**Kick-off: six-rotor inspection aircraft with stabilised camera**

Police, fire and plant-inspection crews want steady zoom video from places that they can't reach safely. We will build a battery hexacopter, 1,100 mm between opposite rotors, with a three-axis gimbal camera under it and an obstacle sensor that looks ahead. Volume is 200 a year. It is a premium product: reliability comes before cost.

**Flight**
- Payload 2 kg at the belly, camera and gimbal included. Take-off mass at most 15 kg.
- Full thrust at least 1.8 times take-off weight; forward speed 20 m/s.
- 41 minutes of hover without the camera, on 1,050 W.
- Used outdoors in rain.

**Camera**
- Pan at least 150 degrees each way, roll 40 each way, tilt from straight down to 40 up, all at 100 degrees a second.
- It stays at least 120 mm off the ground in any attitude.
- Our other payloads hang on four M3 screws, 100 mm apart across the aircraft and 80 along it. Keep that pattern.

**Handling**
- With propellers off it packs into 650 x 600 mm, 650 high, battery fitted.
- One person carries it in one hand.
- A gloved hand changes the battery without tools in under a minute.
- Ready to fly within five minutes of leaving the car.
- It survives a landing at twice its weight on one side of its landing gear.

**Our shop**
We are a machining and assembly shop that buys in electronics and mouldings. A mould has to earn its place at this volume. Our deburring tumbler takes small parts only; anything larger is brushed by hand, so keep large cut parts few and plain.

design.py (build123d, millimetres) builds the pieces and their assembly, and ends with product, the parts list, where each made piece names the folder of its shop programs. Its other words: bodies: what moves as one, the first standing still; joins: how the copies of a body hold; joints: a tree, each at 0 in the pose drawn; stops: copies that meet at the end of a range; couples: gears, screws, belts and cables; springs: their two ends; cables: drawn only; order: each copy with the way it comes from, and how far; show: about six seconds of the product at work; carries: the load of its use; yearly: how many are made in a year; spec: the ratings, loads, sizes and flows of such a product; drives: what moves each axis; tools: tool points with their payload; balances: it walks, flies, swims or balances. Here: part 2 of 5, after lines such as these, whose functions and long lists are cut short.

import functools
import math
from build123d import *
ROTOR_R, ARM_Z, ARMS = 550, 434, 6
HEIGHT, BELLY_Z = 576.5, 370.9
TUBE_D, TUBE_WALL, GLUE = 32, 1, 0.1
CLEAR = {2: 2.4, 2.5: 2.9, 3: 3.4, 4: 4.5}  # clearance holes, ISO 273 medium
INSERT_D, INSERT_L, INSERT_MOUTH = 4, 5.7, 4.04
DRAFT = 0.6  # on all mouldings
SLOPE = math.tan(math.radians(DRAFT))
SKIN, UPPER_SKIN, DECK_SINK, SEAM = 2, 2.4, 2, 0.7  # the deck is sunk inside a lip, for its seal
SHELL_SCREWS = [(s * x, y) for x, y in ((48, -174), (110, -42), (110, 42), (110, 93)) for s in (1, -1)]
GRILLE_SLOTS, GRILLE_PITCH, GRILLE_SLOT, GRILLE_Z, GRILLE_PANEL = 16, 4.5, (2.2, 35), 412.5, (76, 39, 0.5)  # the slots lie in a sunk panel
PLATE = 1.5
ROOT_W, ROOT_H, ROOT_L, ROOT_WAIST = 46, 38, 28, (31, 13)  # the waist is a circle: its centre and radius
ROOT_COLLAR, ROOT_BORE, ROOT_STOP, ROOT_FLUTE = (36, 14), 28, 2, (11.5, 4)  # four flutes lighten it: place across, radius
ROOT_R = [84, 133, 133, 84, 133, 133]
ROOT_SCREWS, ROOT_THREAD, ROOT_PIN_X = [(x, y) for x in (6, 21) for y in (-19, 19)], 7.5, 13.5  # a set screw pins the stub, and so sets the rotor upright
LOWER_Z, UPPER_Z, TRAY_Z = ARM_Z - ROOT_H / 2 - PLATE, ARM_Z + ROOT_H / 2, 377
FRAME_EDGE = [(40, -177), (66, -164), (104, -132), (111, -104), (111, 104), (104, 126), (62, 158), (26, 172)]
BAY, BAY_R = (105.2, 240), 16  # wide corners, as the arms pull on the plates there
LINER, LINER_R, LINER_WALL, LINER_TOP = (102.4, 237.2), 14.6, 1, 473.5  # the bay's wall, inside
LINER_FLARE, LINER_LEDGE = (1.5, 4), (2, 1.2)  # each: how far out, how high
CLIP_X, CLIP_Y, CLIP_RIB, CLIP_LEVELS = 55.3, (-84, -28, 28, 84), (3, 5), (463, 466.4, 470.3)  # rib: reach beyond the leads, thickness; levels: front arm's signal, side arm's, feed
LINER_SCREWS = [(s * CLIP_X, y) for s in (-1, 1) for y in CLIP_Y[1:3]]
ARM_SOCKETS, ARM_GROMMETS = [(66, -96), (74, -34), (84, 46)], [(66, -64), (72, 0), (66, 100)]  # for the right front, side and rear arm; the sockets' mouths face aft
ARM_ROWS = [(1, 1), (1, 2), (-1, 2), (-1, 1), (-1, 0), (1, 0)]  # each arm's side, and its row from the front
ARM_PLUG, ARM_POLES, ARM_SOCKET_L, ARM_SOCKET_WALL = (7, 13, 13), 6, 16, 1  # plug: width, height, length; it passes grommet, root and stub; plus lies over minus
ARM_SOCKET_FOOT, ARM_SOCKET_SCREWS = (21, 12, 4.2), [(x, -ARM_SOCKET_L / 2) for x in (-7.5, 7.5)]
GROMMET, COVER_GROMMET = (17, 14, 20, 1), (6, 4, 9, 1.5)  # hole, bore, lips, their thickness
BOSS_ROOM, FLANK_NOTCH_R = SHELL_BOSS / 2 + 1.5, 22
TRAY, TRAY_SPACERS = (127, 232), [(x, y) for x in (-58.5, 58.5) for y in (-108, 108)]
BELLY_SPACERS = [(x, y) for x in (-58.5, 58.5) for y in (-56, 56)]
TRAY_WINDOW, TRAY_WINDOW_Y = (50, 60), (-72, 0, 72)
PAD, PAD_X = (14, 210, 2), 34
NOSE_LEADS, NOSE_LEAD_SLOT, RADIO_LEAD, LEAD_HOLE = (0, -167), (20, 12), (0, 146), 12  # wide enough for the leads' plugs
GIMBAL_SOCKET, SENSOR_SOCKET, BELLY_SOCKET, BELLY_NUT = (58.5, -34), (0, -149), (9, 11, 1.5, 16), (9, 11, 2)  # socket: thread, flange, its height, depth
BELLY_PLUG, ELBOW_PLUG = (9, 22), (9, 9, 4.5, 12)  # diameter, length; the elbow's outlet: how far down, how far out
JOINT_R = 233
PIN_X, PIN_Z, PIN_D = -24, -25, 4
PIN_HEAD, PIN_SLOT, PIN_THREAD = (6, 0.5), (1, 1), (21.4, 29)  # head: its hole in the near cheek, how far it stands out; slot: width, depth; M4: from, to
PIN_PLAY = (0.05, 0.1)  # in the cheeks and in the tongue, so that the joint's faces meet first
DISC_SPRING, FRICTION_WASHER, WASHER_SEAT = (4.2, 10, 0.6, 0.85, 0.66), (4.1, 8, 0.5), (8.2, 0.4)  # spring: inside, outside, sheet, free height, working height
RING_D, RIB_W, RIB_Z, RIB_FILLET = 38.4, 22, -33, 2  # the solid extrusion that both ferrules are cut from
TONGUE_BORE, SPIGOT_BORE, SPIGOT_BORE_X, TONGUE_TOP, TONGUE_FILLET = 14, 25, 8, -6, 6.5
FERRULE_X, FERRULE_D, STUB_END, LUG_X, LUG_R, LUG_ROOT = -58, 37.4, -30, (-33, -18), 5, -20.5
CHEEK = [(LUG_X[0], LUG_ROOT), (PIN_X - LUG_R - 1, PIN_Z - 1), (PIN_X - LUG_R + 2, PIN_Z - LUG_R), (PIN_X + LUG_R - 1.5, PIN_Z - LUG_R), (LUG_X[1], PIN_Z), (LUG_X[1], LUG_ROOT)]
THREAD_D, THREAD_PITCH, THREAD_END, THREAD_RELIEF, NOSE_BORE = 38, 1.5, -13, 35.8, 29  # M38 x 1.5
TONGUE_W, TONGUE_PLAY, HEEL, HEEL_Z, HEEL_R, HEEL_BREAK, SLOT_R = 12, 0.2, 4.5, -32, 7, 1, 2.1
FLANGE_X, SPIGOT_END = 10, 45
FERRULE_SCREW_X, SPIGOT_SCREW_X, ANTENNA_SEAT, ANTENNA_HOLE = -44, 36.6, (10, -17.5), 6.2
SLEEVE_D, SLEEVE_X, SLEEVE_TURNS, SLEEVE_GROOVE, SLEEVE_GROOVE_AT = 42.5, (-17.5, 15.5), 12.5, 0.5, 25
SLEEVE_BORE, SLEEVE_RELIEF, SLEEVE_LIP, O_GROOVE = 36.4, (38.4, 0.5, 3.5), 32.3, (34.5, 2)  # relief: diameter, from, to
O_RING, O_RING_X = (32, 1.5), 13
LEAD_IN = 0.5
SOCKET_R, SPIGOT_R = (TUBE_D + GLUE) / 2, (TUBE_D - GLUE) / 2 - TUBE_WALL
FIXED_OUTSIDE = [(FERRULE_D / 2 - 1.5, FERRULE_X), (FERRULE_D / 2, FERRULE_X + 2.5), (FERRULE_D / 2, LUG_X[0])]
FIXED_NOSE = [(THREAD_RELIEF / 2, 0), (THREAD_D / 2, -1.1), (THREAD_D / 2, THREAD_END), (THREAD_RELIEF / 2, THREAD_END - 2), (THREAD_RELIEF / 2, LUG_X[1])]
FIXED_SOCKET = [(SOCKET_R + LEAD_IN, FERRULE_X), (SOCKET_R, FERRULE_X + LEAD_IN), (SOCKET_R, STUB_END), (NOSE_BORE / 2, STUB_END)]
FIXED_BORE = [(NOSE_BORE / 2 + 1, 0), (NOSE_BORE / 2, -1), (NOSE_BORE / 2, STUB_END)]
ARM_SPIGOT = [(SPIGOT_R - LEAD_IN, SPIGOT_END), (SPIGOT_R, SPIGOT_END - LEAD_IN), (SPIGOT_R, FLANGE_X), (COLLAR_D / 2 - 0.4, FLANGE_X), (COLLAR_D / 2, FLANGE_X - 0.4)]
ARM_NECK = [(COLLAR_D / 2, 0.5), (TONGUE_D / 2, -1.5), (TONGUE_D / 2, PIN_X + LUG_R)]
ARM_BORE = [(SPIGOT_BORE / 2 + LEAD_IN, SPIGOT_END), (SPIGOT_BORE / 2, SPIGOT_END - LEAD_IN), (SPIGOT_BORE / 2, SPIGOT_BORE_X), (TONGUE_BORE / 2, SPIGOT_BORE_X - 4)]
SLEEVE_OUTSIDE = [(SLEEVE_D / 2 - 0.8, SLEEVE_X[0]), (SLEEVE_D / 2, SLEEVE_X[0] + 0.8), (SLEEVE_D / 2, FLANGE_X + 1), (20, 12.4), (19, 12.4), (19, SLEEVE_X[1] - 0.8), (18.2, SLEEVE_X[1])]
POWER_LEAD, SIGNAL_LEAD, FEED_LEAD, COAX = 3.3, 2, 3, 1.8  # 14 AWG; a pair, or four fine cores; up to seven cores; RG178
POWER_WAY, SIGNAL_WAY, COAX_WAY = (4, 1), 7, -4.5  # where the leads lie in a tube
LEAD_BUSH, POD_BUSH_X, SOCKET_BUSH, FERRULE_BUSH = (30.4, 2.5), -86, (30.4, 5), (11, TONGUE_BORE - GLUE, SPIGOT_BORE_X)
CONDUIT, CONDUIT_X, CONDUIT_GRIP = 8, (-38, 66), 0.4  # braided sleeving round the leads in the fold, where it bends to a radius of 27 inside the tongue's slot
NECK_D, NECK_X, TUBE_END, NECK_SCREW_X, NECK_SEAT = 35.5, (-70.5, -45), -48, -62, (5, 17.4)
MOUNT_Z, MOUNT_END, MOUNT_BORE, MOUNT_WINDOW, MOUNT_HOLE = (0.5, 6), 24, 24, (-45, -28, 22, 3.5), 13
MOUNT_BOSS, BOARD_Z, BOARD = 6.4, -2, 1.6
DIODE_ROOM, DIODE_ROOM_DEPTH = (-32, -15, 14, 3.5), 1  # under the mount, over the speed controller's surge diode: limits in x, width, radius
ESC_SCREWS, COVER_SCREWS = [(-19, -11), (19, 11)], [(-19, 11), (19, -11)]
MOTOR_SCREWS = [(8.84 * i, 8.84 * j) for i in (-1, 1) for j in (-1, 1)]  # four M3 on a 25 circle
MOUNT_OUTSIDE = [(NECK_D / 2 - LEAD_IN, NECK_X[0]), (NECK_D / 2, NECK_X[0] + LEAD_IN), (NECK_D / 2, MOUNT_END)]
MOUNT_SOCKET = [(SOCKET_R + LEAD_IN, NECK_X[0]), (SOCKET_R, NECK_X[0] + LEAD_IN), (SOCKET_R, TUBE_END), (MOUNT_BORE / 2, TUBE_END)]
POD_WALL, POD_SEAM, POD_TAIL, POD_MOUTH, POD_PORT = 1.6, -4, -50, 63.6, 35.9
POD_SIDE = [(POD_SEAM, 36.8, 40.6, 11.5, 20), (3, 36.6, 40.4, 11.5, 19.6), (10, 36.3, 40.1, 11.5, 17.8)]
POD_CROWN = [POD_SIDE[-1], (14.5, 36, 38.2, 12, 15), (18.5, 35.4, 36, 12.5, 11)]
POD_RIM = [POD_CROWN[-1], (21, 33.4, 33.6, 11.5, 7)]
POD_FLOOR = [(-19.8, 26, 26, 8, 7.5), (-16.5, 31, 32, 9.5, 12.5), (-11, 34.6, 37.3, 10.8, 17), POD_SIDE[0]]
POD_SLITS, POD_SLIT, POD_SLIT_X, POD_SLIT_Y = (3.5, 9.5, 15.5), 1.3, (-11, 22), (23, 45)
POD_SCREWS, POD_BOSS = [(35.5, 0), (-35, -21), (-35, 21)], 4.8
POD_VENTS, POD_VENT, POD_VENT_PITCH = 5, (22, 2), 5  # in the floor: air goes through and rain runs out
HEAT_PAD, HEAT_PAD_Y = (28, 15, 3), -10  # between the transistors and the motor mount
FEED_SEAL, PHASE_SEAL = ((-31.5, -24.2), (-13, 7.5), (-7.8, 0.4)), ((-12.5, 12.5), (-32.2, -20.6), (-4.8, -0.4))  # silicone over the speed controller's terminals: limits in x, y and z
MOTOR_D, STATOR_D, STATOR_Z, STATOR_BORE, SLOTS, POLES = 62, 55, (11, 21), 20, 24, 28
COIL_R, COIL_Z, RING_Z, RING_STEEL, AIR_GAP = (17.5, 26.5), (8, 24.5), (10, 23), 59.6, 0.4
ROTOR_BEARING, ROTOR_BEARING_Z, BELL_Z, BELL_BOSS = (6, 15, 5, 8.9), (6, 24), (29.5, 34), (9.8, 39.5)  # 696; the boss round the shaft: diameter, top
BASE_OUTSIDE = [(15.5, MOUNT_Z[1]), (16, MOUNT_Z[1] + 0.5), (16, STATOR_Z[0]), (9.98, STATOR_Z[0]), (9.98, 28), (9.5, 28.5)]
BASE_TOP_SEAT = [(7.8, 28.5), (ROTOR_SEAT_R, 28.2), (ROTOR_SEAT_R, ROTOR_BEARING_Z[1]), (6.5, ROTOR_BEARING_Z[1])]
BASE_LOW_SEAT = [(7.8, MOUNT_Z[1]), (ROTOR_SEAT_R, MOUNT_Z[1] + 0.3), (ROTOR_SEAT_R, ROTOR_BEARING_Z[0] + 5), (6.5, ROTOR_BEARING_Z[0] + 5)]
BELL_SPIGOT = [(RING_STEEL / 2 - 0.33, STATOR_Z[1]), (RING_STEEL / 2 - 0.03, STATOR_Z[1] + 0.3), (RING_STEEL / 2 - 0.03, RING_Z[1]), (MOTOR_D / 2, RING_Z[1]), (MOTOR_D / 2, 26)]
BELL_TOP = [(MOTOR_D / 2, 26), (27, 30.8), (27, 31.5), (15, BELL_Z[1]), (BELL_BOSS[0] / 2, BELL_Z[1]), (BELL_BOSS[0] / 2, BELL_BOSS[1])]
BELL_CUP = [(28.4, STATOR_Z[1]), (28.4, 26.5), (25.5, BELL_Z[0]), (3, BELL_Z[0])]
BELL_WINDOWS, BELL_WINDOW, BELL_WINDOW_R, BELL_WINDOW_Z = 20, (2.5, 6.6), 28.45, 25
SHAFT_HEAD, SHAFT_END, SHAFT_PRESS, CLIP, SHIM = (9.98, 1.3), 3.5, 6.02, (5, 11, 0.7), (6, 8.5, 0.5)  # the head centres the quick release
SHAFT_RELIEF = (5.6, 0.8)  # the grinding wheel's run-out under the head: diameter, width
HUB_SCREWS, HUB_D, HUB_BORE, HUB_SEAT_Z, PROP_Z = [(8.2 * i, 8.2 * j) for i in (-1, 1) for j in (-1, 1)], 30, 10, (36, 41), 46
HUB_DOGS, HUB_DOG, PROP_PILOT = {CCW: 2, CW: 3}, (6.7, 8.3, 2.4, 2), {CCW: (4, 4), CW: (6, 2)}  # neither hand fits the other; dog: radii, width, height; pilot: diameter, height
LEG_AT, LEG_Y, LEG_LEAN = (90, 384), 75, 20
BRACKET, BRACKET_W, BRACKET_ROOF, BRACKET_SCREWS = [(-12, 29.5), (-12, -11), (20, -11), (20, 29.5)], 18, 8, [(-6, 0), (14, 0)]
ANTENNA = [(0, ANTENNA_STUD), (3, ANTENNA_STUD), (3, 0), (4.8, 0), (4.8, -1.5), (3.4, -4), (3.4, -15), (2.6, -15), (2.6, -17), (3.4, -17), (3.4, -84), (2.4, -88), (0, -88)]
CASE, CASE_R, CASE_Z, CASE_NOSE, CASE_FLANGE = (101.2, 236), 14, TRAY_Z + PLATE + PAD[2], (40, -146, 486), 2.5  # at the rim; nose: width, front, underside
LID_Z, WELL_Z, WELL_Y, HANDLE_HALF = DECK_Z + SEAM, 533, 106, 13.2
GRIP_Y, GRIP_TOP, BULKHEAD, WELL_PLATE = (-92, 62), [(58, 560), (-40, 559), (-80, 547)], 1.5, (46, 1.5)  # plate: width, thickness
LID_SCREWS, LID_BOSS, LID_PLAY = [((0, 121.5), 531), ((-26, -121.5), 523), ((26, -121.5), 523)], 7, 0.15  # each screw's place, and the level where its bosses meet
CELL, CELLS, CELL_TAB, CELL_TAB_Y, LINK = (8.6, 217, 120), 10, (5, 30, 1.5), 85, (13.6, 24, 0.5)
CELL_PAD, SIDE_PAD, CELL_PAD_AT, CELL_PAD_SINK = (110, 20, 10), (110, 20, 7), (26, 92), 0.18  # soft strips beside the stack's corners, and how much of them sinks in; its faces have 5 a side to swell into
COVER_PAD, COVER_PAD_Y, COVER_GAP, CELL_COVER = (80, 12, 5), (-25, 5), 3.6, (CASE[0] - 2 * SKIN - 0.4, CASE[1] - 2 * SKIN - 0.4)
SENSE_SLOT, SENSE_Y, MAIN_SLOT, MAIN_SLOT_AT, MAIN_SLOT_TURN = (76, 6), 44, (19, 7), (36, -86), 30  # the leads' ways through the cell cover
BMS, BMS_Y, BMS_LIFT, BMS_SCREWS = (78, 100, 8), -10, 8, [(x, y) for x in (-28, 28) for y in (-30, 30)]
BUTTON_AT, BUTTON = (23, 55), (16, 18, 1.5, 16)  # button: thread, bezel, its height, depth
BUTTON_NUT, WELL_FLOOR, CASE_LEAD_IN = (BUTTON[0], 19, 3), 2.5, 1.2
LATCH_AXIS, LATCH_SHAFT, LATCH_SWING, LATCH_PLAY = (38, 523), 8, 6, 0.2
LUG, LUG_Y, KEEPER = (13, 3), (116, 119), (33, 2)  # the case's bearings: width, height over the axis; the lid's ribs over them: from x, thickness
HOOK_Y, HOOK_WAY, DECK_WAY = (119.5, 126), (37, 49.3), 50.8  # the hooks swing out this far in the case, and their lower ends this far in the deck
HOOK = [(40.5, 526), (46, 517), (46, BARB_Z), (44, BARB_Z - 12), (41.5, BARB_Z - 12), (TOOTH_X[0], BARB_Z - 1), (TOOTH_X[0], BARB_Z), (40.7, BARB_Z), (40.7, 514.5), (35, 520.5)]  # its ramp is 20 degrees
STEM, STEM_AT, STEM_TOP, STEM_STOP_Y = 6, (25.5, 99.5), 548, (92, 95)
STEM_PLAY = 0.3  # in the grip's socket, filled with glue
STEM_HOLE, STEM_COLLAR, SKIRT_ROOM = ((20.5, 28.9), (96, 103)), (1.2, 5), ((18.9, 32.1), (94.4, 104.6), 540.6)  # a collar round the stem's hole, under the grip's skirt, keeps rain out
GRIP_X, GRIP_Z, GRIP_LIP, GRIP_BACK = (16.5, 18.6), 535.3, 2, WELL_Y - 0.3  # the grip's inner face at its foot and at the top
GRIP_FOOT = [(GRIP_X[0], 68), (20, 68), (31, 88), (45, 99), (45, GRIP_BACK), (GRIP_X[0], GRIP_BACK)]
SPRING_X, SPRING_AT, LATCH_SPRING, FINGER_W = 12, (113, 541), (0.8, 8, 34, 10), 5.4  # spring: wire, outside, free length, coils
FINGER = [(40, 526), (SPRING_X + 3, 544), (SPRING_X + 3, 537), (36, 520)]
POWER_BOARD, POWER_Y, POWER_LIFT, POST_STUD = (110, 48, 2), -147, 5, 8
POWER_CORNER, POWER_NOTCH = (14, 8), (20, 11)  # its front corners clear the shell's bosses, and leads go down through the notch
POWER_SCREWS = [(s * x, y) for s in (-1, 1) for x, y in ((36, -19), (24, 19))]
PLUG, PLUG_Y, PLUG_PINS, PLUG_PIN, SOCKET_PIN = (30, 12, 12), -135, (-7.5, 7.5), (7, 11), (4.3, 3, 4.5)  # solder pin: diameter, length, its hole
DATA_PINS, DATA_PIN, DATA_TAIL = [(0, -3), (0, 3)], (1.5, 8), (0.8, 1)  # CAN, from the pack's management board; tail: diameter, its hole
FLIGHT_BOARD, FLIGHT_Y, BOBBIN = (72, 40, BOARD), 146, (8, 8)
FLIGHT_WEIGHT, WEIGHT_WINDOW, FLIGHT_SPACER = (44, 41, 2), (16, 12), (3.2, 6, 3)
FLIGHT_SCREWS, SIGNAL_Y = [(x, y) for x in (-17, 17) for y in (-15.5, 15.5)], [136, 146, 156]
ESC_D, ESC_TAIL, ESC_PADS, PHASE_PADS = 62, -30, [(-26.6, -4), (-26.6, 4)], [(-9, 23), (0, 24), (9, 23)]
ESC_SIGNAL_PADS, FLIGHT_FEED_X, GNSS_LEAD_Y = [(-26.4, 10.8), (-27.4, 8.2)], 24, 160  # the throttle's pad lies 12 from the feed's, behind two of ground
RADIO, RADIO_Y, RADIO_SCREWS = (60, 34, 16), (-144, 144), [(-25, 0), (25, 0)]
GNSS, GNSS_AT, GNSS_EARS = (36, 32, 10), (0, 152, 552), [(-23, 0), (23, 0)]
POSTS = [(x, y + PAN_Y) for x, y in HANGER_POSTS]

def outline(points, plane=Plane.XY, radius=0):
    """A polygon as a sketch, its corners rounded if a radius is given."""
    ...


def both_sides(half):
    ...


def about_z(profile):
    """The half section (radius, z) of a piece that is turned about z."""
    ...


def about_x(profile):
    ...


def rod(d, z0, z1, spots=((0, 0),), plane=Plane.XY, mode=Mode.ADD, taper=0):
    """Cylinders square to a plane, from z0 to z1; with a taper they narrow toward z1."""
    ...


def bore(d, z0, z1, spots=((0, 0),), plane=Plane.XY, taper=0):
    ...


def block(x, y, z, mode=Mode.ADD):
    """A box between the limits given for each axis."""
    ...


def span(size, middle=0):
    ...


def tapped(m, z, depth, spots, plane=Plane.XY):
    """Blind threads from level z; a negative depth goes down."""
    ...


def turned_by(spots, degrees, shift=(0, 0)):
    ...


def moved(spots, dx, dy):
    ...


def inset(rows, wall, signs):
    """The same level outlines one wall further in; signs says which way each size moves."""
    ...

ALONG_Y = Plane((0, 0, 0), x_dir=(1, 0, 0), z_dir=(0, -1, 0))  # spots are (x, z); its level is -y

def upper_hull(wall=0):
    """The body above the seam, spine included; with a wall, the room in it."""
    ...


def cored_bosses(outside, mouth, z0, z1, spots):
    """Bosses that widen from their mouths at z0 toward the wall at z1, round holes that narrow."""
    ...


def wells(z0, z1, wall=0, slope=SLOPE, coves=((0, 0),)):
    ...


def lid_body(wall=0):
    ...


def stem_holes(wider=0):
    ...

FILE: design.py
def make_battery_lid():
    under, floors = WELL_Z - WELL_FLOOR, wells(WELL_Z - 2 * WELL_FLOOR, WELL_Z, slope=0)
    grow, bosses = (HEIGHT - under) * SLOPE, [cored_bosses(LID_BOSS, INSERT_MOUTH, z, HEIGHT, [spot]) for spot, z in LID_SCREWS]
    with BuildPart() as room:
        add(lid_body(SKIN))
        add(bosses, mode=Mode.SUBTRACT)
        for y in (GRIP_Y[0] - BULKHEAD, GRIP_Y[1] + BULKHEAD):  # a bulkhead closes the spine at each end of the grip
            near, far = span(BULKHEAD, y)
            extrude(outline([(near, under), (far, under), (far + grow, HEIGHT), (near - grow, HEIGHT)], Plane.YZ), 30, both=True, mode=Mode.SUBTRACT)
        with BuildSketch(Plane.XY.offset(LATCH_AXIS[1] + LATCH_SHAFT / 2 + LATCH_PLAY)), GridLocations(2 * KEEPER[0] + 20, sum(LUG_Y), 2, 2):  # ribs keep the latches in their bearings
            Rectangle(20, KEEPER[1])
        extrude(amount=HEIGHT - LATCH_AXIS[1], taper=-DRAFT, mode=Mode.SUBTRACT)
    with BuildPart() as grip:  # the hand goes through under the handle
        with BuildSketch(Plane.YZ) as slot:
            add(outline([(GRIP_Y[0], WELL_Z), (GRIP_Y[0], under - 1), (GRIP_Y[1], under - 1), (GRIP_Y[1], WELL_Z), *GRIP_TOP]))
            fillet(slot.vertices().filter_by(lambda v: v.Y > WELL_Z + 1), 10)
        extrude(amount=30, both=True)
        add(floors, mode=Mode.SUBTRACT)
    with BuildPart() as lid:
        add(lid_body())
        add([room.part, grip.part], mode=Mode.SUBTRACT)
        with BuildSketch(Plane.XY.offset(WELL_Z + STEM_COLLAR[1])):
            add(stem_holes())
        extrude(amount=-STEM_COLLAR[1] - WELL_FLOOR, taper=-DRAFT, mode=Mode.SUBTRACT)
        bore(BUTTON[0] + 0.2, under - 1, WELL_Z, [BUTTON_AT])
    return lid.part


def make_well_plate():
    """Closes the lid's floor under the handle."""
    with BuildPart() as plate:
        with BuildSketch():
            with Locations((0, sum(GRIP_Y) / 2)):
                RectangleRounded(WELL_PLATE[0], GRIP_Y[1] - GRIP_Y[0] + 6 * BULKHEAD, 3)
            with Locations(BUTTON_AT):
                Circle(12)
                Circle(BUTTON[0] / 2 + 0.2, mode=Mode.SUBTRACT)
        extrude(amount=WELL_PLATE[1])
    return plate.part


def make_right_latch():
    """A shaft with a hook at each end, a lever and a stem for the grip, and a finger for the spring."""
    (x, z), stem_x, stem_y = LATCH_AXIS, span(STEM, STEM_AT[0]), span(STEM, STEM_AT[1])
    with BuildPart() as latch:
        rod(LATCH_SHAFT, -HOOK_Y[1], HOOK_Y[1], [LATCH_AXIS], ALONG_Y)
        for start in (HOOK_Y[0], -HOOK_Y[1]):
            extrude(outline(HOOK, ALONG_Y.offset(start)), HOOK_Y[1] - HOOK_Y[0])
        block((stem_x[0], x), (STEM_STOP_Y[0], stem_y[1]), span(LATCH_SHAFT - 1, z))
        block(stem_x, stem_y, (z, STEM_TOP))
        block(stem_x, STEM_STOP_Y, (z, WELL_Z - WELL_FLOOR))  # the spring holds this against the well's floor
        extrude(outline(FINGER, ALONG_Y.offset(-SPRING_AT[0])), FINGER_W / 2, both=True)
        rod(LATCH_SPRING[1], SPRING_X, SPRING_X + 3, [SPRING_AT], Plane.YZ)
        rod(LATCH_SPRING[1] - 2 * LATCH_SPRING[0] - 0.4, SPRING_X, SPRING_X - 3, [SPRING_AT], Plane.YZ, taper=10)
    return latch.part


def make_right_grip():
    """The sloping pad that a finger presses, with a lip at its foot."""
    low = [(GRIP_X[0], 71), (19, 71), (29.5, 89.5), (44, 100.5), (44, GRIP_BACK), (GRIP_X[0], GRIP_BACK)]
    high = [(GRIP_X[1], 101), (21, 101), (29.5, 102), (44, 103), (44, GRIP_BACK), (GRIP_X[1], GRIP_BACK)]
    with BuildPart() as grip:
        loft([outline(low, Plane.XY.offset(GRIP_Z + GRIP_LIP)), outline(high, Plane.XY.offset(HEIGHT))], ruled=True)
        add(upper_hull(), mode=Mode.INTERSECT)
        extrude(outline(GRIP_FOOT, Plane.XY.offset(GRIP_Z)), GRIP_LIP)
        block(*SKIRT_ROOM[:2], (GRIP_Z, SKIRT_ROOM[2]), Mode.SUBTRACT)
        block(*(span(STEM + STEM_PLAY, middle) for middle in STEM_AT), (GRIP_Z, STEM_TOP), Mode.SUBTRACT)
    return grip.part


def make_left_latch():
    right = make_right_latch()
    with BuildPart() as latch:
        mirror(right, Plane.YZ)
    return latch.part


def make_left_grip():
    right = make_right_grip()
    with BuildPart() as grip:
        mirror(right, Plane.YZ)
    return grip.part


def make_latch_spring():
    wire, outside = LATCH_SPRING[:2]
    return make_ring(outside - 2 * wire, outside, 2 * SPRING_X)


def make_cell():
    with BuildPart() as cell:
        with BuildSketch():
            RectangleRounded(CELL[0], CELL[1], 2)
        extrude(amount=CELL[2])
        for y in (-CELL_TAB_Y, CELL_TAB_Y):  # tabs, folded flat
            block(span(CELL_TAB[0]), span(CELL_TAB[1], y), (CELL[2], CELL[2] + CELL_TAB[2]))
    return cell.part


def make_strip(size, radius=2):
    with BuildPart() as strip:
        with BuildSketch():
            RectangleRounded(*size[:2], radius)
        extrude(amount=size[2])
    return strip.part


def make_cell_link():
    return make_strip(LINK)


def make_cell_pad():
    return make_strip(CELL_PAD)


def make_side_pad():
    return make_strip(SIDE_PAD)


def make_cover_pad():
    return make_strip(COVER_PAD)


def make_cell_cover():
    """Bonded into the case all round, it holds the cells down, shields their links and carries the management board. The leads' slots are potted; the thermistor goes through its middle."""
    with BuildPart() as cover:
        with BuildSketch():
            RectangleRounded(*CELL_COVER, CASE_R - SKIN - 0.2)
            with Locations((0, BMS_Y - SENSE_Y), (0, BMS_Y + SENSE_Y)):
                SlotOverall(*SENSE_SLOT, mode=Mode.SUBTRACT)
            for s in (-1, 1):
                with Locations((s * MAIN_SLOT_AT[0], MAIN_SLOT_AT[1])):
                    SlotOverall(*MAIN_SLOT, rotation=90 + s * MAIN_SLOT_TURN, mode=Mode.SUBTRACT)
        extrude(amount=PLATE)
        bore(CLEAR[3], 0, PLATE, moved([*BMS_SCREWS, (0, 0)], 0, BMS_Y))
    return cover.part


def make_module(size, chips=()):
    """A bought circuit board, with the outlines of its larger parts."""
    with BuildPart() as module:
        with BuildSketch():
            RectangleRounded(*size[:2], 2)
        extrude(amount=BOARD)
        for x, y, w, length in chips:
            block(span(w, x), span(length, y), (BOARD, size[2]))
    return module.part


def make_battery_manager():
    with BuildPart() as manager:
        add(make_module(BMS, [(0, -20, 46, 26), (0, 12, 20, 20), (0, 40, 46, 8)]))
        bore(3.2, 0, BOARD, BMS_SCREWS)
    return manager.part


def make_button():
    thread, bezel, high, deep = BUTTON
    with BuildPart() as button:
        rod(thread, -deep, 0)
        revolve(about_z([(0, 0), (bezel / 2, 0), (bezel / 2, high - 0.6), (bezel / 2 - 0.6, high), (7, high), (7, high - 0.5), (5.5, high - 0.5), (5.5, high), (0, high)]))
    return button.part


def make_panel_nut(thread, flats, high):
    with BuildPart() as nut:
        with BuildSketch():
            RegularPolygon(flats / 2, 6, major_radius=False)
        extrude(amount=high)
        bore(thread, 0, high)
    return nut.part


def make_battery_plug():
    """Its contacts are live, so they lie deep in the housing."""
    with BuildPart() as plug:
        block(span(PLUG[0]), span(PLUG[1]), (0, CASE_NOSE[2] + 6 - PLUG_Z))
        block(span(PLUG[0] + 4), span(PLUG[1] + 3), (CASE_NOSE[2] + SKIN - PLUG_Z, CASE_NOSE[2] + 6 - PLUG_Z))
        bore(PLUG_PIN[0] + 0.1, 0, PLUG_PIN[1] + 1, [(x, 0) for x in PLUG_PINS])
        bore(DATA_PIN[0] + 0.1, 0, DATA_PIN[1] + 1, DATA_PINS)
    return plug.part


def make_battery_socket():
    with BuildPart() as socket:
        block(span(PLUG[0]), span(PLUG[1]), (0, PLUG[2]))
        rod(PLUG_PIN[0], PLUG[2], PLUG[2] + PLUG_PIN[1], [(x, 0) for x in PLUG_PINS])
        rod(SOCKET_PIN[0], 0, -SOCKET_PIN[1], [(x, 0) for x in PLUG_PINS])
        rod(DATA_PIN[0], PLUG[2], PLUG[2] + DATA_PIN[1], DATA_PINS)
        rod(DATA_TAIL[0], 0, -SOCKET_PIN[1], DATA_PINS)
    return socket.part


UPPER_TOP = UPPER_Z + PLATE
POWER_Z, WEIGHT_Z = UPPER_TOP + POWER_LIFT, UPPER_TOP + BOBBIN[1]
FLIGHT_Z = WEIGHT_Z + FLIGHT_WEIGHT[2] + FLIGHT_SPACER[2]
POWER_TOP, FLIGHT_TOP = POWER_Z + POWER_BOARD[2], FLIGHT_Z + FLIGHT_BOARD[2]
PLUG_Z = POWER_TOP + PLUG[2] + 1  # the pack stands on its pads, not on the plug
POWER_LANE_Z = POWER_TOP + POWER_LEAD / 2  # the minus leads run level from the power board to the arms' sockets


# ---------------------------------------------------------------- Centre frame

ROOT_HOLES = [spot for k in range(ARMS) for spot in turned_by(ROOT_SCREWS, 360 * k / ARMS, (ROOT_R[k], 0))]
BRACKET_HOLES = [(i * (LEG_AT[0] + x), j * LEG_Y) for i in (1, -1) for j in (-1, 1) for x, _ in BRACKET_SCREWS]
RADIO_HOLES = [spot for y in RADIO_Y for spot in moved(RADIO_SCREWS, 0, y)]
GROMMETS, SOCKET_MOUTHS = [*both_sides(ARM_GROMMETS), RADIO_LEAD], [(s * x, y) for s, row in ARM_ROWS for x, y in [ARM_SOCKETS[row]]]
SOCKET_HOLES = [spot for mouth in SOCKET_MOUTHS for spot in moved(ARM_SOCKET_SCREWS, *mouth)]
BOARD_POSTS = moved(POWER_SCREWS, 0, POWER_Y) + moved(FLIGHT_SCREWS, 0, FLIGHT_Y)


def frame_ring():
    """The outline of both centre plates: a ring round the battery's bay, notched for the shells' bosses; beside the side arms, where it bends most, the notches are wide."""
    flank = [(x, y) for x, y in SHELL_SCREWS if abs(y) < LEG_Y]
    with BuildSketch() as ring:
        add(outline(both_sides(FRAME_EDGE), radius=12))
        with Locations(SHELL_SCREWS):
            Circle(BOSS_ROOM, mode=Mode.SUBTRACT)
        with Locations([(x + math.copysign(FLANK_NOTCH_R - BOSS_ROOM - 0.1, x), y) for x, y in flank]):
            Circle(FLANK_NOTCH_R, mode=Mode.SUBTRACT)
        RectangleRounded(*BAY, BAY_R, mode=Mode.SUBTRACT)
        with Locations(NOSE_LEADS):
            SlotOverall(*NOSE_LEAD_SLOT, mode=Mode.SUBTRACT)
    return ring.sketch


def make_upper_plate():
    with BuildPart() as plate:
        extrude(frame_ring(), PLATE)
        bore(CLEAR[2], 0, PLATE, LINER_SCREWS)
        bore(CLEAR[2.5], 0, PLATE, SOCKET_HOLES)
        bore(CLEAR[3], 0, PLATE, ROOT_HOLES + BOARD_POSTS)
        bore(CLEAR[4], 0, PLATE, BRACKET_HOLES)
        bore(GROMMET[0], 0, PLATE, GROMMETS)
    return plate.part


def liner_level(z, wider):
    with BuildSketch(Plane.XY.offset(z)) as level:
        RectangleRounded(LINER[0] + 2 * wider, LINER[1] + 2 * wider, LINER_R + wider)
    return level.sketch


def make_bay_liner():
    """The bay's wall, which guides the pack past both plates and keeps it off the leads. Those that run beside it snap into keyholes in its ribs."""
    (flare, high), (reach, thick), wall_x = LINER_FLARE, CLIP_RIB, LINER[0] / 2
    rows = ((LOWER_Z, 0), (LINER_TOP - high, 0), (LINER_TOP, flare))
    outside, inside = ([liner_level(z, wall + out) for z, out in rows] for wall in (LINER_WALL, 0))
    ledge = liner_level(UPPER_TOP, LINER_WALL + LINER_LEDGE[0])
    with BuildPart() as rib:
        block((wall_x, CLIP_X + reach), span(thick), (UPPER_TOP, LINER_TOP))
        for z, d in zip(CLIP_LEVELS, (SIGNAL_LEAD, SIGNAL_LEAD, FEED_LEAD)):
            bore(d + 0.2, *span(thick), [(CLIP_X, z)], ALONG_Y)
            block((CLIP_X, CLIP_X + reach), span(thick), span(0.7 * d, z), Mode.SUBTRACT)
    with BuildPart() as liner:
        loft(outside, ruled=True)
        extrude(ledge, LINER_LEDGE[1])
        with Locations([Rot(0, 0, turn) * Pos(0, y, 0) for turn in (0, 180) for y in CLIP_Y]):
            add(rib.part)
        loft(inside, ruled=True, mode=Mode.SUBTRACT)
        bore(1.8, UPPER_TOP, UPPER_TOP + 6, LINER_SCREWS)
    return liner.part


def make_grommet(size):
    hole, inside, lips, thick = size
    with BuildPart() as grommet:
        rod(hole, 0, PLATE)
        rod(lips, 0, -thick)
        rod(lips, PLATE, PLATE + thick)
        bore(inside, -thick, PLATE + thick)
    return grommet.part


def make_lower_plate():
    with BuildPart() as plate:
        extrude(frame_ring(), PLATE)
        bore(CLEAR[3], 0, PLATE, ROOT_HOLES + TRAY_SPACERS + BELLY_SPACERS + RADIO_HOLES)
        bore(CLEAR[4], 0, PLATE, BRACKET_HOLES)
    return plate.part


def make_tray():
    with BuildPart() as tray:
        with BuildSketch():
            RectangleRounded(*TRAY, 6)
            with Locations([(0, y) for y in TRAY_WINDOW_Y]):
                RectangleRounded(*TRAY_WINDOW, 8, mode=Mode.SUBTRACT)
            with Locations((GIMBAL_SOCKET[0] + LEAD_HOLE / 2, GIMBAL_SOCKET[1])):
                SlotOverall(2 * LEAD_HOLE, LEAD_HOLE, mode=Mode.SUBTRACT)
        extrude(amount=PLATE)
        bore(CLEAR[3], 0, PLATE, TRAY_SPACERS + BELLY_SPACERS + POSTS)
    return tray.part


def make_battery_pad():
    return make_strip(PAD, 3)


def root_section():
    with BuildSketch() as section:
        Rectangle(ROOT_W, ROOT_H)
        with Locations((-ROOT_WAIST[0], 0), (ROOT_WAIST[0], 0)):
            Circle(ROOT_WAIST[1], mode=Mode.SUBTRACT)
        with GridLocations(2 * ROOT_FLUTE[0], ROOT_H, 2, 2):
            Circle(ROOT_FLUTE[1], mode=Mode.SUBTRACT)
        fillet(section.vertices(), 0.8)
        Circle(ROOT_BORE / 2, mode=Mode.SUBTRACT)
    return section.sketch


ROOT_END = ROOT_L + ROOT_COLLAR[1]
ROOT_OUTSIDE = [(ROOT_COLLAR[0] / 2 - 0.2, ROOT_L), (ROOT_COLLAR[0] / 2 - 0.2, ROOT_END - LEAD_IN), (ROOT_COLLAR[0] / 2 - 0.2 - LEAD_IN, ROOT_END)]
ROOT_SOCKET = [(SOCKET_R + LEAD_IN, ROOT_END), (SOCKET_R, ROOT_END - LEAD_IN), (SOCKET_R, ROOT_STOP), (ROOT_BORE / 2, ROOT_STOP)]


def make_arm_root():
    with BuildPart() as root:
        extrude(Plane.YZ * root_section(), ROOT_L)
        revolve(about_x([*ROOT_OUTSIDE, (ROOT_BORE / 2, ROOT_END), (ROOT_BORE / 2, ROOT_L)]), Axis.X)
        revolve(about_x([*ROOT_SOCKET, (0, ROOT_STOP), (0, ROOT_END)]), Axis.X, mode=Mode.SUBTRACT)
        for s in (-1, 1):
            tapped(3, s * ROOT_H / 2, -s * ROOT_THREAD, ROOT_SCREWS)
        bore(3, 0, ROOT_H, [(ROOT_PIN_X, 0)])
    return root.part


# ---------------------------------------------------------------- Electronics

def make_power_board():
    (x, y), (cut_x, cut_y), (notch_w, notch_l) = (size / 2 for size in POWER_BOARD[:2]), POWER_CORNER, POWER_NOTCH
    edge = both_sides([(notch_w / 2, notch_l - y), (notch_w / 2, -y), (x - cut_x, -y), (x, cut_y - y), (x, y)])
    with BuildPart() as board:
        extrude(outline(edge, radius=3), POWER_BOARD[2])
        bore(3.2, 0, POWER_BOARD[2], POWER_SCREWS)
        bore(SOCKET_PIN[2], 0, POWER_BOARD[2], [(x, PLUG_Y - POWER_Y) for x in PLUG_PINS])
        bore(DATA_TAIL[1], 0, POWER_BOARD[2], moved(DATA_PINS, 0, PLUG_Y - POWER_Y))
    return board.part


def make_flight_board():
    with BuildPart() as board:
        add(make_strip(FLIGHT_BOARD, 3))
        bore(3.2, 0, FLIGHT_BOARD[2], FLIGHT_SCREWS)
    return board.part


def make_flight_weight():
    """It rides under the flight controller and slows its mounts; the radio's plug hangs in its window."""
    with BuildPart() as weight:
        with BuildSketch():
            RectangleRounded(*FLIGHT_WEIGHT[:2], 3)
            RectangleRounded(*WEIGHT_WINDOW, 2, mode=Mode.SUBTRACT)
        extrude(amount=FLIGHT_WEIGHT[2])
        bore(CLEAR[3], 0, FLIGHT_WEIGHT[2], FLIGHT_SCREWS)
    return weight.part


def make_speed_board():
    """Its parts stand on +z; it hangs upside down under the motor."""
    with BuildPart() as board:
        rod(ESC_D, 0, BOARD)
        block((-ESC_D, ESC_TAIL), span(ESC_D), (0, BOARD), Mode.SUBTRACT)
        bore(3.2, 0, BOARD, ESC_SCREWS + COVER_SCREWS)
    return board.part

def make_heat_pad():
    with BuildPart() as pad:
        add(make_strip(HEAT_PAD))
        bore(7, 0, HEAT_PAD[2], moved([spot for spot in MOTOR_SCREWS if spot[1] < 0], 0, -HEAT_PAD_Y))
    return pad.part


def make_terminal_seal(limits, leads):
    """Silicone round the speed controller's rim, over both faces of its terminals; each lead is given as for `bore`."""
    board = make_speed_board().moved(Pos(0, 0, BOARD_Z - BOARD))
    with BuildPart() as seal:
        block(*limits)
        fillet(seal.edges(), 1)
        add(board, mode=Mode.SUBTRACT)
        for lead in leads:
            bore(*lead)
    return seal.part


POWER_LANDING_Z, SIGNAL_LANDING = BOARD_Z - BOARD - POWER_LEAD / 2, (sum(x for x, _ in ESC_SIGNAL_PADS) / 2, -sum(y for _, y in ESC_SIGNAL_PADS) / 2, BOARD_Z + SIGNAL_LEAD / 2)


def make_feed_seal():
    tail = FEED_SEAL[0][0]
    return make_terminal_seal(FEED_SEAL, [(POWER_LEAD + GLUE, tail, ESC_PADS[0][0], [(y, POWER_LANDING_Z) for _, y in ESC_PADS], Plane.YZ),
                                          (SIGNAL_LEAD + GLUE, tail, SIGNAL_LANDING[0], [SIGNAL_LANDING[1:]], Plane.YZ)])


def make_phase_seal():
    return make_terminal_seal(PHASE_SEAL, [(SIGNAL_LEAD, BOARD_Z, PHASE_SEAL[2][1], [(x, -y) for x, y in PHASE_PADS])])


def make_belly_socket():
    """It goes into the belly from outside; its flange bears on z = 0."""
    thread, flange, high, deep = BELLY_SOCKET
    with BuildPart() as socket:
        rod(thread, 0, deep)
        rod(flange, 0, -high)
        bore(7, -high, 8)
    return socket.part


def make_belly_plug(elbow=False):
    d, length = ELBOW_PLUG[:2] if elbow else BELLY_PLUG
    with BuildPart() as plug:
        rod(6.95, 0, 9)
        rod(d, 0, -length)
        if elbow:
            rod(6, 0, -ELBOW_PLUG[3], [(0, -ELBOW_PLUG[2])], Plane.YZ)
    return plug.part


def make_board_post(d, high):
    """A spacer or a gel mount with an M3 stud below and an M3 thread above."""
    with BuildPart() as post:
        rod(d, 0, high)
        rod(3, 0, -POST_STUD)
        bore(3, high, high - 4)
    return post.part


def make_radio():
    with BuildPart() as radio:
        with BuildSketch():
            RectangleRounded(*RADIO[:2], 3)
        extrude(amount=RADIO[2])
        with BuildSketch(Plane.XY.offset(RADIO[2])):  # fins
            with Locations((-16, 0), (16, 0)), GridLocations(GRILLE_PITCH, 1, 5, 1):
                Rectangle(1.5, RADIO[1] - 4)
        extrude(amount=10)
        bore(3, 0, 6, RADIO_SCREWS)
    return radio.part


def make_satellite_receiver():
    with BuildPart() as receiver:
        with BuildSketch():
            RectangleRounded(GNSS_EARS[1][0] * 2 + 8, GNSS[1], 4)
        extrude(amount=-BOARD)
        block(span(25), span(25), (0, 5))  # ceramic patch
        block(span(GNSS[0] - 10), span(GNSS[1] - 10), (-BOARD, 5 - GNSS[2]))
        bore(3.2, -BOARD, 0, GNSS_EARS)
    return receiver.part


def make_antenna():
    with BuildPart() as antenna:
        revolve(about_z(ANTENNA))
    return antenna.part


# ---------------------------------------------------------------- Arm and its fold

def ferrule_section():
    with BuildSketch() as section:
        Circle(RING_D / 2)
        with Locations((0, RIB_Z / 2)):
            Rectangle(RIB_W, -RIB_Z)
        fillet(section.vertices().filter_by(lambda v: abs(abs(v.X) - RIB_W / 2) < 0.01 and v.Y > RIB_Z + 1), RIB_FILLET)
    return section.sketch


def tongue_slot():
    """The slot for the other ferrule's tongue, in plan."""
    with BuildSketch() as slot, Locations((PIN_X - HEEL - 0.3, 0)):
        RectangleRounded(40, TONGUE_W + TONGUE_PLAY, SLOT_R, align=(Align.MIN, Align.CENTER))
    return slot.sketch


def make_fixed_ferrule():
    with BuildPart() as ferrule:
        extrude(Plane.YZ.offset(LUG_X[0]) * ferrule_section(), LUG_X[1] - LUG_X[0])
        with BuildSketch(ALONG_Y):  # the cheeks taper to the pin
            with Locations((PIN_X, LUG_ROOT)):
                Rectangle(40, 20, align=(Align.CENTER, Align.MAX))
            add(outline(CHEEK), mode=Mode.SUBTRACT)
        extrude(amount=RIB_W, both=True, mode=Mode.SUBTRACT)
        revolve(about_x([(0, FERRULE_X), *FIXED_OUTSIDE, (0, LUG_X[0])]), Axis.X)
        revolve(about_x([(0, 0), *FIXED_NOSE, (0, LUG_X[1])]), Axis.X)
        revolve(about_x([(0, FERRULE_X), *FIXED_SOCKET[:-1], *FIXED_BORE[::-1], (0, 0)]), Axis.X, mode=Mode.SUBTRACT)
        extrude(tongue_slot(), RIB_Z, mode=Mode.SUBTRACT)
        block((LUG_X[0] - 1, PIN_X), span(TONGUE_W + TONGUE_PLAY), (RIB_Z, PIN_Z + HEEL), Mode.SUBTRACT)  # the tongue's heel stops on this roof
        bore(PIN_D + PIN_PLAY[0], -RIB_W, 0, [(PIN_X, PIN_Z)], ALONG_Y)
        bore(PIN_HEAD[0], 0, RIB_W, [(PIN_X, PIN_Z)], ALONG_Y)
        bore(3, 0, RING_D, [(FERRULE_SCREW_X, 0)])
        bore(ANTENNA_HOLE, 0, -RING_D, [(FERRULE_SCREW_X, 0)])  # for an antenna; glue port on the other arms
        bore(ANTENNA_SEAT[0], ANTENNA_SEAT[1], -RING_D, [(FERRULE_SCREW_X, 0)])
    return ferrule.part


def tongue_side():
    back, front = PIN_X - HEEL, PIN_X + LUG_R
    with BuildSketch() as side:
        with BuildLine():
            Polyline((front, PIN_Z), (front, TONGUE_TOP), (back, TONGUE_TOP), (back, HEEL_Z), (front - HEEL_R, HEEL_Z))
            RadiusArc((front - HEEL_R, HEEL_Z), (front, PIN_Z), -HEEL_R)
        make_face()
    return side.sketch


def make_arm_ferrule():
    back, front, half = PIN_X - HEEL, PIN_X + LUG_R, TONGUE_W / 2
    with BuildPart() as ferrule:
        revolve(about_x([(0, SPIGOT_END), *ARM_SPIGOT, *ARM_NECK, (0, front)]), Axis.X)
        for s in (-1, 1):  # behind the joint face only the tongue is left
            block((back, 0), (s * half, s * RING_D), span(RING_D), Mode.SUBTRACT)
        with BuildSketch(ALONG_Y), Locations((0, TONGUE_TOP)):
            RectangleRounded(RING_D, RING_D, TONGUE_FILLET, align=(Align.MAX, Align.MIN))
        extrude(amount=TONGUE_W, both=True, mode=Mode.SUBTRACT)
        extrude(ALONG_Y * tongue_side(), half, both=True)
        for s in (-1, 1):  # its back edges clear the slot's round corners
            extrude(outline([(back, s * half), (back + HEEL_BREAK, s * half), (back, s * (half - HEEL_BREAK))]), RIB_Z, mode=Mode.SUBTRACT)
        revolve(about_x([(0, SPIGOT_END), *ARM_BORE, (TONGUE_BORE / 2, back), (0, back)]), Axis.X, mode=Mode.SUBTRACT)
        bore(PIN_D + PIN_PLAY[1], -TONGUE_W, TONGUE_W, [(PIN_X, PIN_Z)], ALONG_Y)
        bore(WASHER_SEAT[0], -half, WASHER_SEAT[1] - half, [(PIN_X, PIN_Z)], ALONG_Y)
        bore(2.5, 0, -RING_D, [(SPIGOT_SCREW_X, 0)])
    return ferrule.part


def make_lock_sleeve():
    (relief, near, far), (mouth, end) = SLEEVE_RELIEF, SLEEVE_X
    inside = [(SLEEVE_LIP / 2 + 0.3, end), (SLEEVE_LIP / 2, end - 0.3), (SLEEVE_LIP / 2, FLANGE_X), (SLEEVE_BORE / 2, FLANGE_X), (SLEEVE_BORE / 2, far), (relief / 2, far), (relief / 2, near),
              (THREAD_D / 2, near), (THREAD_D / 2, mouth + 0.2), (relief / 2, mouth)]
    with BuildPart() as sleeve:
        revolve(about_x(SLEEVE_OUTSIDE + inside), Axis.X)
        bore(O_GROOVE[0], *span(O_GROOVE[1], O_RING_X), plane=Plane.YZ)
        for s in (-1, 1):  # two fine grooves for the fingers
            root = SLEEVE_D / 2 - SLEEVE_GROOVE
            extrude(outline([(0, s * root), (2, s * (root + 2)), (-2, s * (root + 2))], Plane.YZ), 20, both=True, mode=Mode.SUBTRACT)
    return sleeve.part


PIN_HEAD_R, PIN_SHOULDER = (PIN_HEAD[0] - PIN_PLAY[0]) / 2, (RIB_W - TONGUE_W) / 2
HINGE_PIN = [(PIN_D / 2 - LEAD_IN, PIN_THREAD[1]), (PIN_D / 2, PIN_THREAD[1] - LEAD_IN), (PIN_D / 2, PIN_SHOULDER), (PIN_HEAD_R, PIN_SHOULDER), (PIN_HEAD_R, -PIN_HEAD[1])]


def make_hinge_pin():
    """Its head turns in the near cheek, whose outer face is z = 0, and bears on the tongue; a driver in its slot holds it against the nut."""
    with BuildPart() as pin:
        revolve(about_z([(0, PIN_THREAD[1]), *HINGE_PIN, (0, -PIN_HEAD[1])]))
        block(span(PIN_HEAD[0]), span(PIN_SLOT[0]), (-PIN_HEAD[1], PIN_SLOT[1] - PIN_HEAD[1]), Mode.SUBTRACT)
    return pin.part


def make_carbon_tube(d, length, holes=()):
    """Along x from 0; holes are (x, diameter, 1 for the top wall or -1 for the bottom)."""
    with BuildPart() as tube:
        rod(d, 0, length, plane=Plane.YZ)
        bore(d - 2 * TUBE_WALL, 0, length, plane=Plane.YZ)
        for x, size, side in holes:
            bore(size, 0, side * d, [(x, 0)])
    return tube.part


STUB_L = [JOINT_R + STUB_END - r - ROOT_STOP for r in ROOT_R]
TUBE_L = ROTOR_R + TUBE_END - JOINT_R - FLANGE_X


def make_stub(k):
    at = STUB_L[k] + FERRULE_SCREW_X - STUB_END
    pins = [(ROOT_PIN_X - ROOT_STOP, 3.1, 1), (at, 3.1, 1)]  # drilled in line
    return make_carbon_tube(TUBE_D, STUB_L[k], [*pins, (at, ANTENNA_HOLE, -1)] if k == 0 else pins)


def make_arm_tube():
    return make_carbon_tube(TUBE_D, TUBE_L, [(SPIGOT_SCREW_X - FLANGE_X, 2.6, -1), (TUBE_L + NECK_SCREW_X - TUBE_END, 2.6, 1)])


def make_lead_bush():
    """Squeezed into a tube, it grips the arm's leads, so that folding doesn't pull on their ends"""
    across, high = POWER_WAY
    with BuildPart() as bush:
        rod(LEAD_BUSH[0], 0, LEAD_BUSH[1])
        for d, spots in ((POWER_LEAD, [(-across, high), (across, high)]), (SIGNAL_LEAD, [(0, SIGNAL_WAY)])):
            bore(d, 0, LEAD_BUSH[1], spots)
    return bush.part


ARM_SOCKET_Z = POWER_LANE_Z + ARM_POLES / 2 - UPPER_TOP


def connector_section(wider=0):
    """The arm connector's housing from its end; the larger cuts on its upper corners key it."""
    x, (low, high) = ARM_PLUG[0] / 2 + wider, span(ARM_PLUG[1] + 2 * wider, ARM_SOCKET_Z)
    return outline(both_sides([(x - 1.2, low), (x, low + 1.2), (x, high - 2), (x - 2, high)]), ALONG_Y)


def make_socket_bush():
    """Squeezed into the stub's end, behind the step to the ferrule's narrower bore, it grips the sleeved leads, so that folding doesn't pull on their plug, and keeps rain out.
    It is slit to go round them"""
    return make_ring(CONDUIT - CONDUIT_GRIP, *SOCKET_BUSH)


def make_arm_socket():
    """It stands on z = 0, with its mouth at y = 0."""
    wide, length, high = ARM_SOCKET_FOOT
    with BuildPart() as socket:
        extrude(connector_section(ARM_SOCKET_WALL), ARM_SOCKET_L, dir=(0, -1, 0))
        block(span(wide), span(length, -ARM_SOCKET_L / 2), (0, high))
        extrude(connector_section(-0.5), 8, dir=(0, -1, 0), mode=Mode.SUBTRACT)
        bore(2.5, 0, high, ARM_SOCKET_SCREWS)
    return socket.part


def make_arm_plug():
    with BuildPart() as plug:
        extrude(connector_section(), ARM_PLUG[2], dir=(0, 1, 0))
        extrude(connector_section(-0.53), 7.5, dir=(0, -1, 0))
    return plug.part


# ---------------------------------------------------------------- Pod

def make_motor_mount():
    with BuildPart() as mount:
        revolve(about_x([(0, NECK_X[0]), *MOUNT_OUTSIDE, (0, MOUNT_END)]), Axis.X)
        revolve(about_x([(0, NECK_X[0]), *MOUNT_SOCKET, (MOUNT_BORE / 2, NECK_X[1]), (0, NECK_X[1] + 0.3 * MOUNT_BORE)]), Axis.X, mode=Mode.SUBTRACT)
        block((NECK_X[1], MOUNT_END), span(NECK_D), (MOUNT_Z[1], NECK_D), Mode.SUBTRACT)
        block((NECK_X[1], MOUNT_END), span(NECK_D + 1), (MOUNT_Z[0], -NECK_D), Mode.SUBTRACT)
        rod(MOUNT_BOSS, MOUNT_Z[0], BOARD_Z, ESC_SCREWS + COVER_SCREWS)
        with BuildSketch(Plane.XY.offset(MOUNT_Z[0])), Locations(((MOUNT_WINDOW[0] + MOUNT_WINDOW[1]) / 2, 0)):  # the leads pass here
            RectangleRounded(MOUNT_WINDOW[1] - MOUNT_WINDOW[0], *MOUNT_WINDOW[2:])
        extrude(amount=MOUNT_Z[1] - MOUNT_Z[0], mode=Mode.SUBTRACT)
        with BuildSketch(Plane.XY.offset(MOUNT_Z[0])), Locations(((DIODE_ROOM[0] + DIODE_ROOM[1]) / 2, 0)):
            RectangleRounded(DIODE_ROOM[1] - DIODE_ROOM[0], *DIODE_ROOM[2:])
        extrude(amount=DIODE_ROOM_DEPTH, mode=Mode.SUBTRACT)
        bore(MOUNT_HOLE, *MOUNT_Z)
        bore(CLEAR[3], *MOUNT_Z, MOTOR_SCREWS)
        bore(3, BOARD_Z, MOUNT_Z[1], ESC_SCREWS + COVER_SCREWS)
        bore(2.5, 0, NECK_D, [(NECK_SCREW_X, 0)])
        bore(NECK_SEAT[0], NECK_SEAT[1], NECK_D, [(NECK_SCREW_X, 0)])
    return mount.part


def pod_level(z, w, nose, flat, tail, end=POD_TAIL):
    """A teardrop: flat nose, round about the motor, tapering to the arm."""
    def side(s):
        points = [(nose, flat), (0.7 * w + 0.12 * (nose - w), 0.72 * w + 0.1 * (nose - w)), (0, w), (-0.5 * w, 0.83 * w + 0.08 * tail), (-36, 0.36 * w + 0.66 * tail), (end, tail)]
        return Edge.make_spline([(x, s * y, z) for x, y in points], parameters=[0, 21, 48, 67, 87, 102])
    return Face(Wire([Edge.make_line((nose, -flat, z), (nose, flat, z)), side(1), Edge.make_line((end, tail, z), (end, -tail, z)), side(-1)]))


def pod_body(bands, wall=0):
    """The pod's outside; with a wall, the room in it. The tail leans a little for draft."""
    rows = sorted({row for band in bands for row in band})
    level = {row[0]: row for row in inset(rows, wall, (-1, -1, -0.4, -1))}
    lean = math.tan(math.radians(1))
    with BuildPart() as body:
        for band in bands:
            loft([pod_level(*level[row[0]], POD_TAIL + wall + lean * abs(row[0] - POD_SEAM)) for row in band])
    return body.part


def pod_slits(s):
    """The three slits on one side; they widen outward, for the slide that forms them."""
    length, middle = POD_SLIT_X[1] - POD_SLIT_X[0], sum(POD_SLIT_X) / 2
    with BuildPart() as slits:
        with BuildSketch(ALONG_Y.offset(-s * POD_SLIT_Y[0])), Locations([(middle, z) for z in POD_SLITS]):
            SlotOverall(length, POD_SLIT)
        extrude(amount=s * (POD_SLIT_Y[0] - POD_SLIT_Y[1]), taper=-DRAFT)
    return slits.part


def pod_port():
    """The arm's way through the tail, for both halves."""
    with BuildPart() as port:
        rod(POD_PORT, POD_TAIL - 5, NECK_X[1] + 0.3, plane=Plane.YZ)
    return port.part


@functools.cache
def pod_shell_room():
    top = POD_RIM[-1][0]
    with BuildPart() as room:
        add(pod_body([POD_SIDE, POD_CROWN], POD_WALL))
        rod(POD_BOSS, POD_SEAM, top, POD_SCREWS, mode=Mode.SUBTRACT, taper=-DRAFT)
        rod(1.9, POD_SEAM, POD_SEAM + 17, POD_SCREWS, taper=DRAFT)
    return room.part


def pod_shell_body():
    top = POD_RIM[-1][0]
    with BuildPart() as body:
        add(pod_body([POD_SIDE, POD_CROWN, POD_RIM]))
        extrude(outline([(POD_TAIL - 1, top - 1.2), (-POD_MOUTH / 2 - 2, top), (-POD_MOUTH / 2 - 2, top + 1), (POD_TAIL - 1, top + 1)], ALONG_Y), 30, both=True, mode=Mode.SUBTRACT)
    return body.part


def make_pod_shell():
    top = POD_RIM[-1][0]
    with BuildPart() as shell:
        add(pod_shell_body())
        add(pod_shell_room(), mode=Mode.SUBTRACT)
        bore(POD_MOUTH, POD_CROWN[-1][0] - 2, top + 1, taper=DRAFT)
        add(pod_port(), mode=Mode.SUBTRACT)
        extrude(outline(both_sides([(POD_PORT / 2 + 0.1, POD_SEAM - 1), (POD_PORT / 2, 0)]), Plane.YZ.offset(NECK_X[1] + 0.3)), 10, dir=(-1, 0, 0), mode=Mode.SUBTRACT)
        for s in (-1, 1):
            add(pod_slits(s), mode=Mode.SUBTRACT)
    return shell.part


COVER_SEAT = 1.8  # plastic under the cover's screws


@functools.cache
def pod_cover_room():
    floor, under_board = POD_FLOOR[0][0], BOARD_Z - BOARD
    with BuildPart() as room:
        add(pod_body([POD_FLOOR], POD_WALL))
        block(span(120), span(120), (floor - 1, floor + POD_WALL), Mode.SUBTRACT)
        rod(8.4, under_board, floor, COVER_SCREWS, mode=Mode.SUBTRACT, taper=-1)
        rod(7, POD_SEAM, floor, POD_SCREWS, mode=Mode.SUBTRACT, taper=-1)
    return room.part


def pod_cover_holes():
    floor, under_board = POD_FLOOR[0][0] - 1, BOARD_Z - BOARD
    with BuildPart() as holes:
        rod(6, under_board - COVER_SEAT, floor, COVER_SCREWS, taper=-1)
        rod(CLEAR[3], under_board, floor, COVER_SCREWS)
        rod(4.6, POD_SEAM - COVER_SEAT, floor, POD_SCREWS, taper=-1)
        rod(2.4, POD_SEAM, floor, POD_SCREWS)
    return holes.part


def make_pod_cover():
    with BuildPart() as cover:
        add(pod_body([POD_FLOOR]))
        add(pod_cover_room(), mode=Mode.SUBTRACT)
        rod(8.4, BOARD_Z - BOARD, POD_SEAM - 0.5, COVER_SCREWS, taper=-1)
        add(pod_port(), mode=Mode.SUBTRACT)
        add(pod_cover_holes(), mode=Mode.SUBTRACT)
        with BuildSketch(Plane.XY.offset(POD_FLOOR[0][0])), GridLocations(1, POD_VENT_PITCH, 1, POD_VENTS):
            SlotOverall(*POD_VENT)
        extrude(amount=POD_WALL, mode=Mode.SUBTRACT)
    return cover.part


# ---------------------------------------------------------------- Motor and propeller

def make_motor_base():
    with BuildPart() as base:
        revolve(about_z(BASE_OUTSIDE + BASE_TOP_SEAT + BASE_LOW_SEAT[::-1]))
        bore(3, MOUNT_Z[1], STATOR_Z[0], MOTOR_SCREWS)
    return base.part


def make_motor_stack():
    with BuildPart() as stack:
        with BuildSketch(Plane.XY.offset(STATOR_Z[0])):
            Circle(STATOR_D / 2)
            Circle(STATOR_BORE / 2, mode=Mode.SUBTRACT)
            with PolarLocations(STATOR_D / 2, SLOTS, 180 / SLOTS):  # slot mouths
                Rectangle(3, 1.6, mode=Mode.SUBTRACT)
        extrude(amount=STATOR_Z[1] - STATOR_Z[0])
    return stack.part


def make_coils(radii, stack, ends, slots):
    """The end windings above and below a stator's stack, parted between the coils."""
    with BuildPart() as coils:
        for face, end in zip(stack, ends):
            near = face + 0.6 * (end - face)
            revolve(about_z([(radii[0], face), (radii[1], face), (radii[1], near), (radii[1] - 0.8, end), (radii[0] + 0.8, end), (radii[0], near)]))
            with BuildSketch(Plane.XY.offset(end)), PolarLocations(sum(radii) / 2, slots, 180 / slots):
                Rectangle(radii[1] - radii[0] + 1, 0.7)
            extrude(amount=0.75 * (face - end), mode=Mode.SUBTRACT)
    return coils.part


def make_motor_coils():
    return make_coils(COIL_R, STATOR_Z, COIL_Z, SLOTS)


def make_magnet_ring():
    inner = STATOR_D / 2 + AIR_GAP
    with BuildPart() as ring:
        revolve(about_z([(RING_STEEL / 2, RING_Z[0]), (MOTOR_D / 2, RING_Z[0]), (MOTOR_D / 2, RING_Z[1]), (RING_STEEL / 2, RING_Z[1])]))
        with BuildSketch(Plane.XY.offset(STATOR_Z[0] - 0.3)), PolarLocations(inner, POLES):
            Rectangle(2.2, 5, align=(Align.MIN, Align.CENTER))
        extrude(amount=STATOR_Z[1] - STATOR_Z[0])
    return ring.part


def make_motor_bell():
    with BuildPart() as bell:
        revolve(about_z([*BELL_SPIGOT, *BELL_TOP[1:], (3, BELL_BOSS[1]), *BELL_CUP[::-1]]))
        with BuildSketch(Plane.XY.offset(BELL_WINDOW_Z)), PolarLocations(BELL_WINDOW_R, BELL_WINDOWS):
            SlotOverall(BELL_WINDOW[1], BELL_WINDOW[0], rotation=90)
        extrude(amount=10, mode=Mode.SUBTRACT)
        bore(3, *BELL_Z, HUB_SCREWS)
    return bell.part


CLIP_Z = ROTOR_BEARING_Z[0] - CLIP[2]
SHAFT_TOP = BELL_BOSS[1] + SHAFT_HEAD[1]
RELIEF_Z = (BELL_BOSS[1] - SHAFT_RELIEF[1], BELL_BOSS[1])
SHAFT_OUTSIDE = [(2.6, SHAFT_END), (3, SHAFT_END + 0.4), (3, BELL_Z[0]), (SHAFT_PRESS / 2, BELL_Z[0] + 0.3), (SHAFT_PRESS / 2, BELL_BOSS[1]),
                 (SHAFT_HEAD[0] / 2, BELL_BOSS[1]), (SHAFT_HEAD[0] / 2, SHAFT_TOP - 0.3), (SHAFT_HEAD[0] / 2 - 0.17, SHAFT_TOP)]


def make_motor_shaft():
    with BuildPart() as shaft:
        revolve(about_z([(0, SHAFT_END), *SHAFT_OUTSIDE, (0, SHAFT_OUTSIDE[-1][1])]))
        revolve(about_z([(CLIP[0] / 2, CLIP_Z - 0.1), (4, CLIP_Z - 0.1), (4, CLIP_Z + CLIP[2]), (CLIP[0] / 2, CLIP_Z + CLIP[2])]), mode=Mode.SUBTRACT)  # DIN 6799 groove
        revolve(about_z([(SHAFT_RELIEF[0] / 2, RELIEF_Z[0]), (4, RELIEF_Z[0]), (4, RELIEF_Z[1]), (SHAFT_RELIEF[0] / 2, RELIEF_Z[1])]), mode=Mode.SUBTRACT)
    return shaft.part


def hub_dogs(hand, play=0):
    inner, outer, wide, _ = HUB_DOG
    with BuildSketch(Plane.XY.offset(HUB_SEAT_Z[1])) as dogs, PolarLocations((inner + outer) / 2, HUB_DOGS[hand]):
        Rectangle(outer - inner + 2 * play, wide + play)
    return dogs.sketch
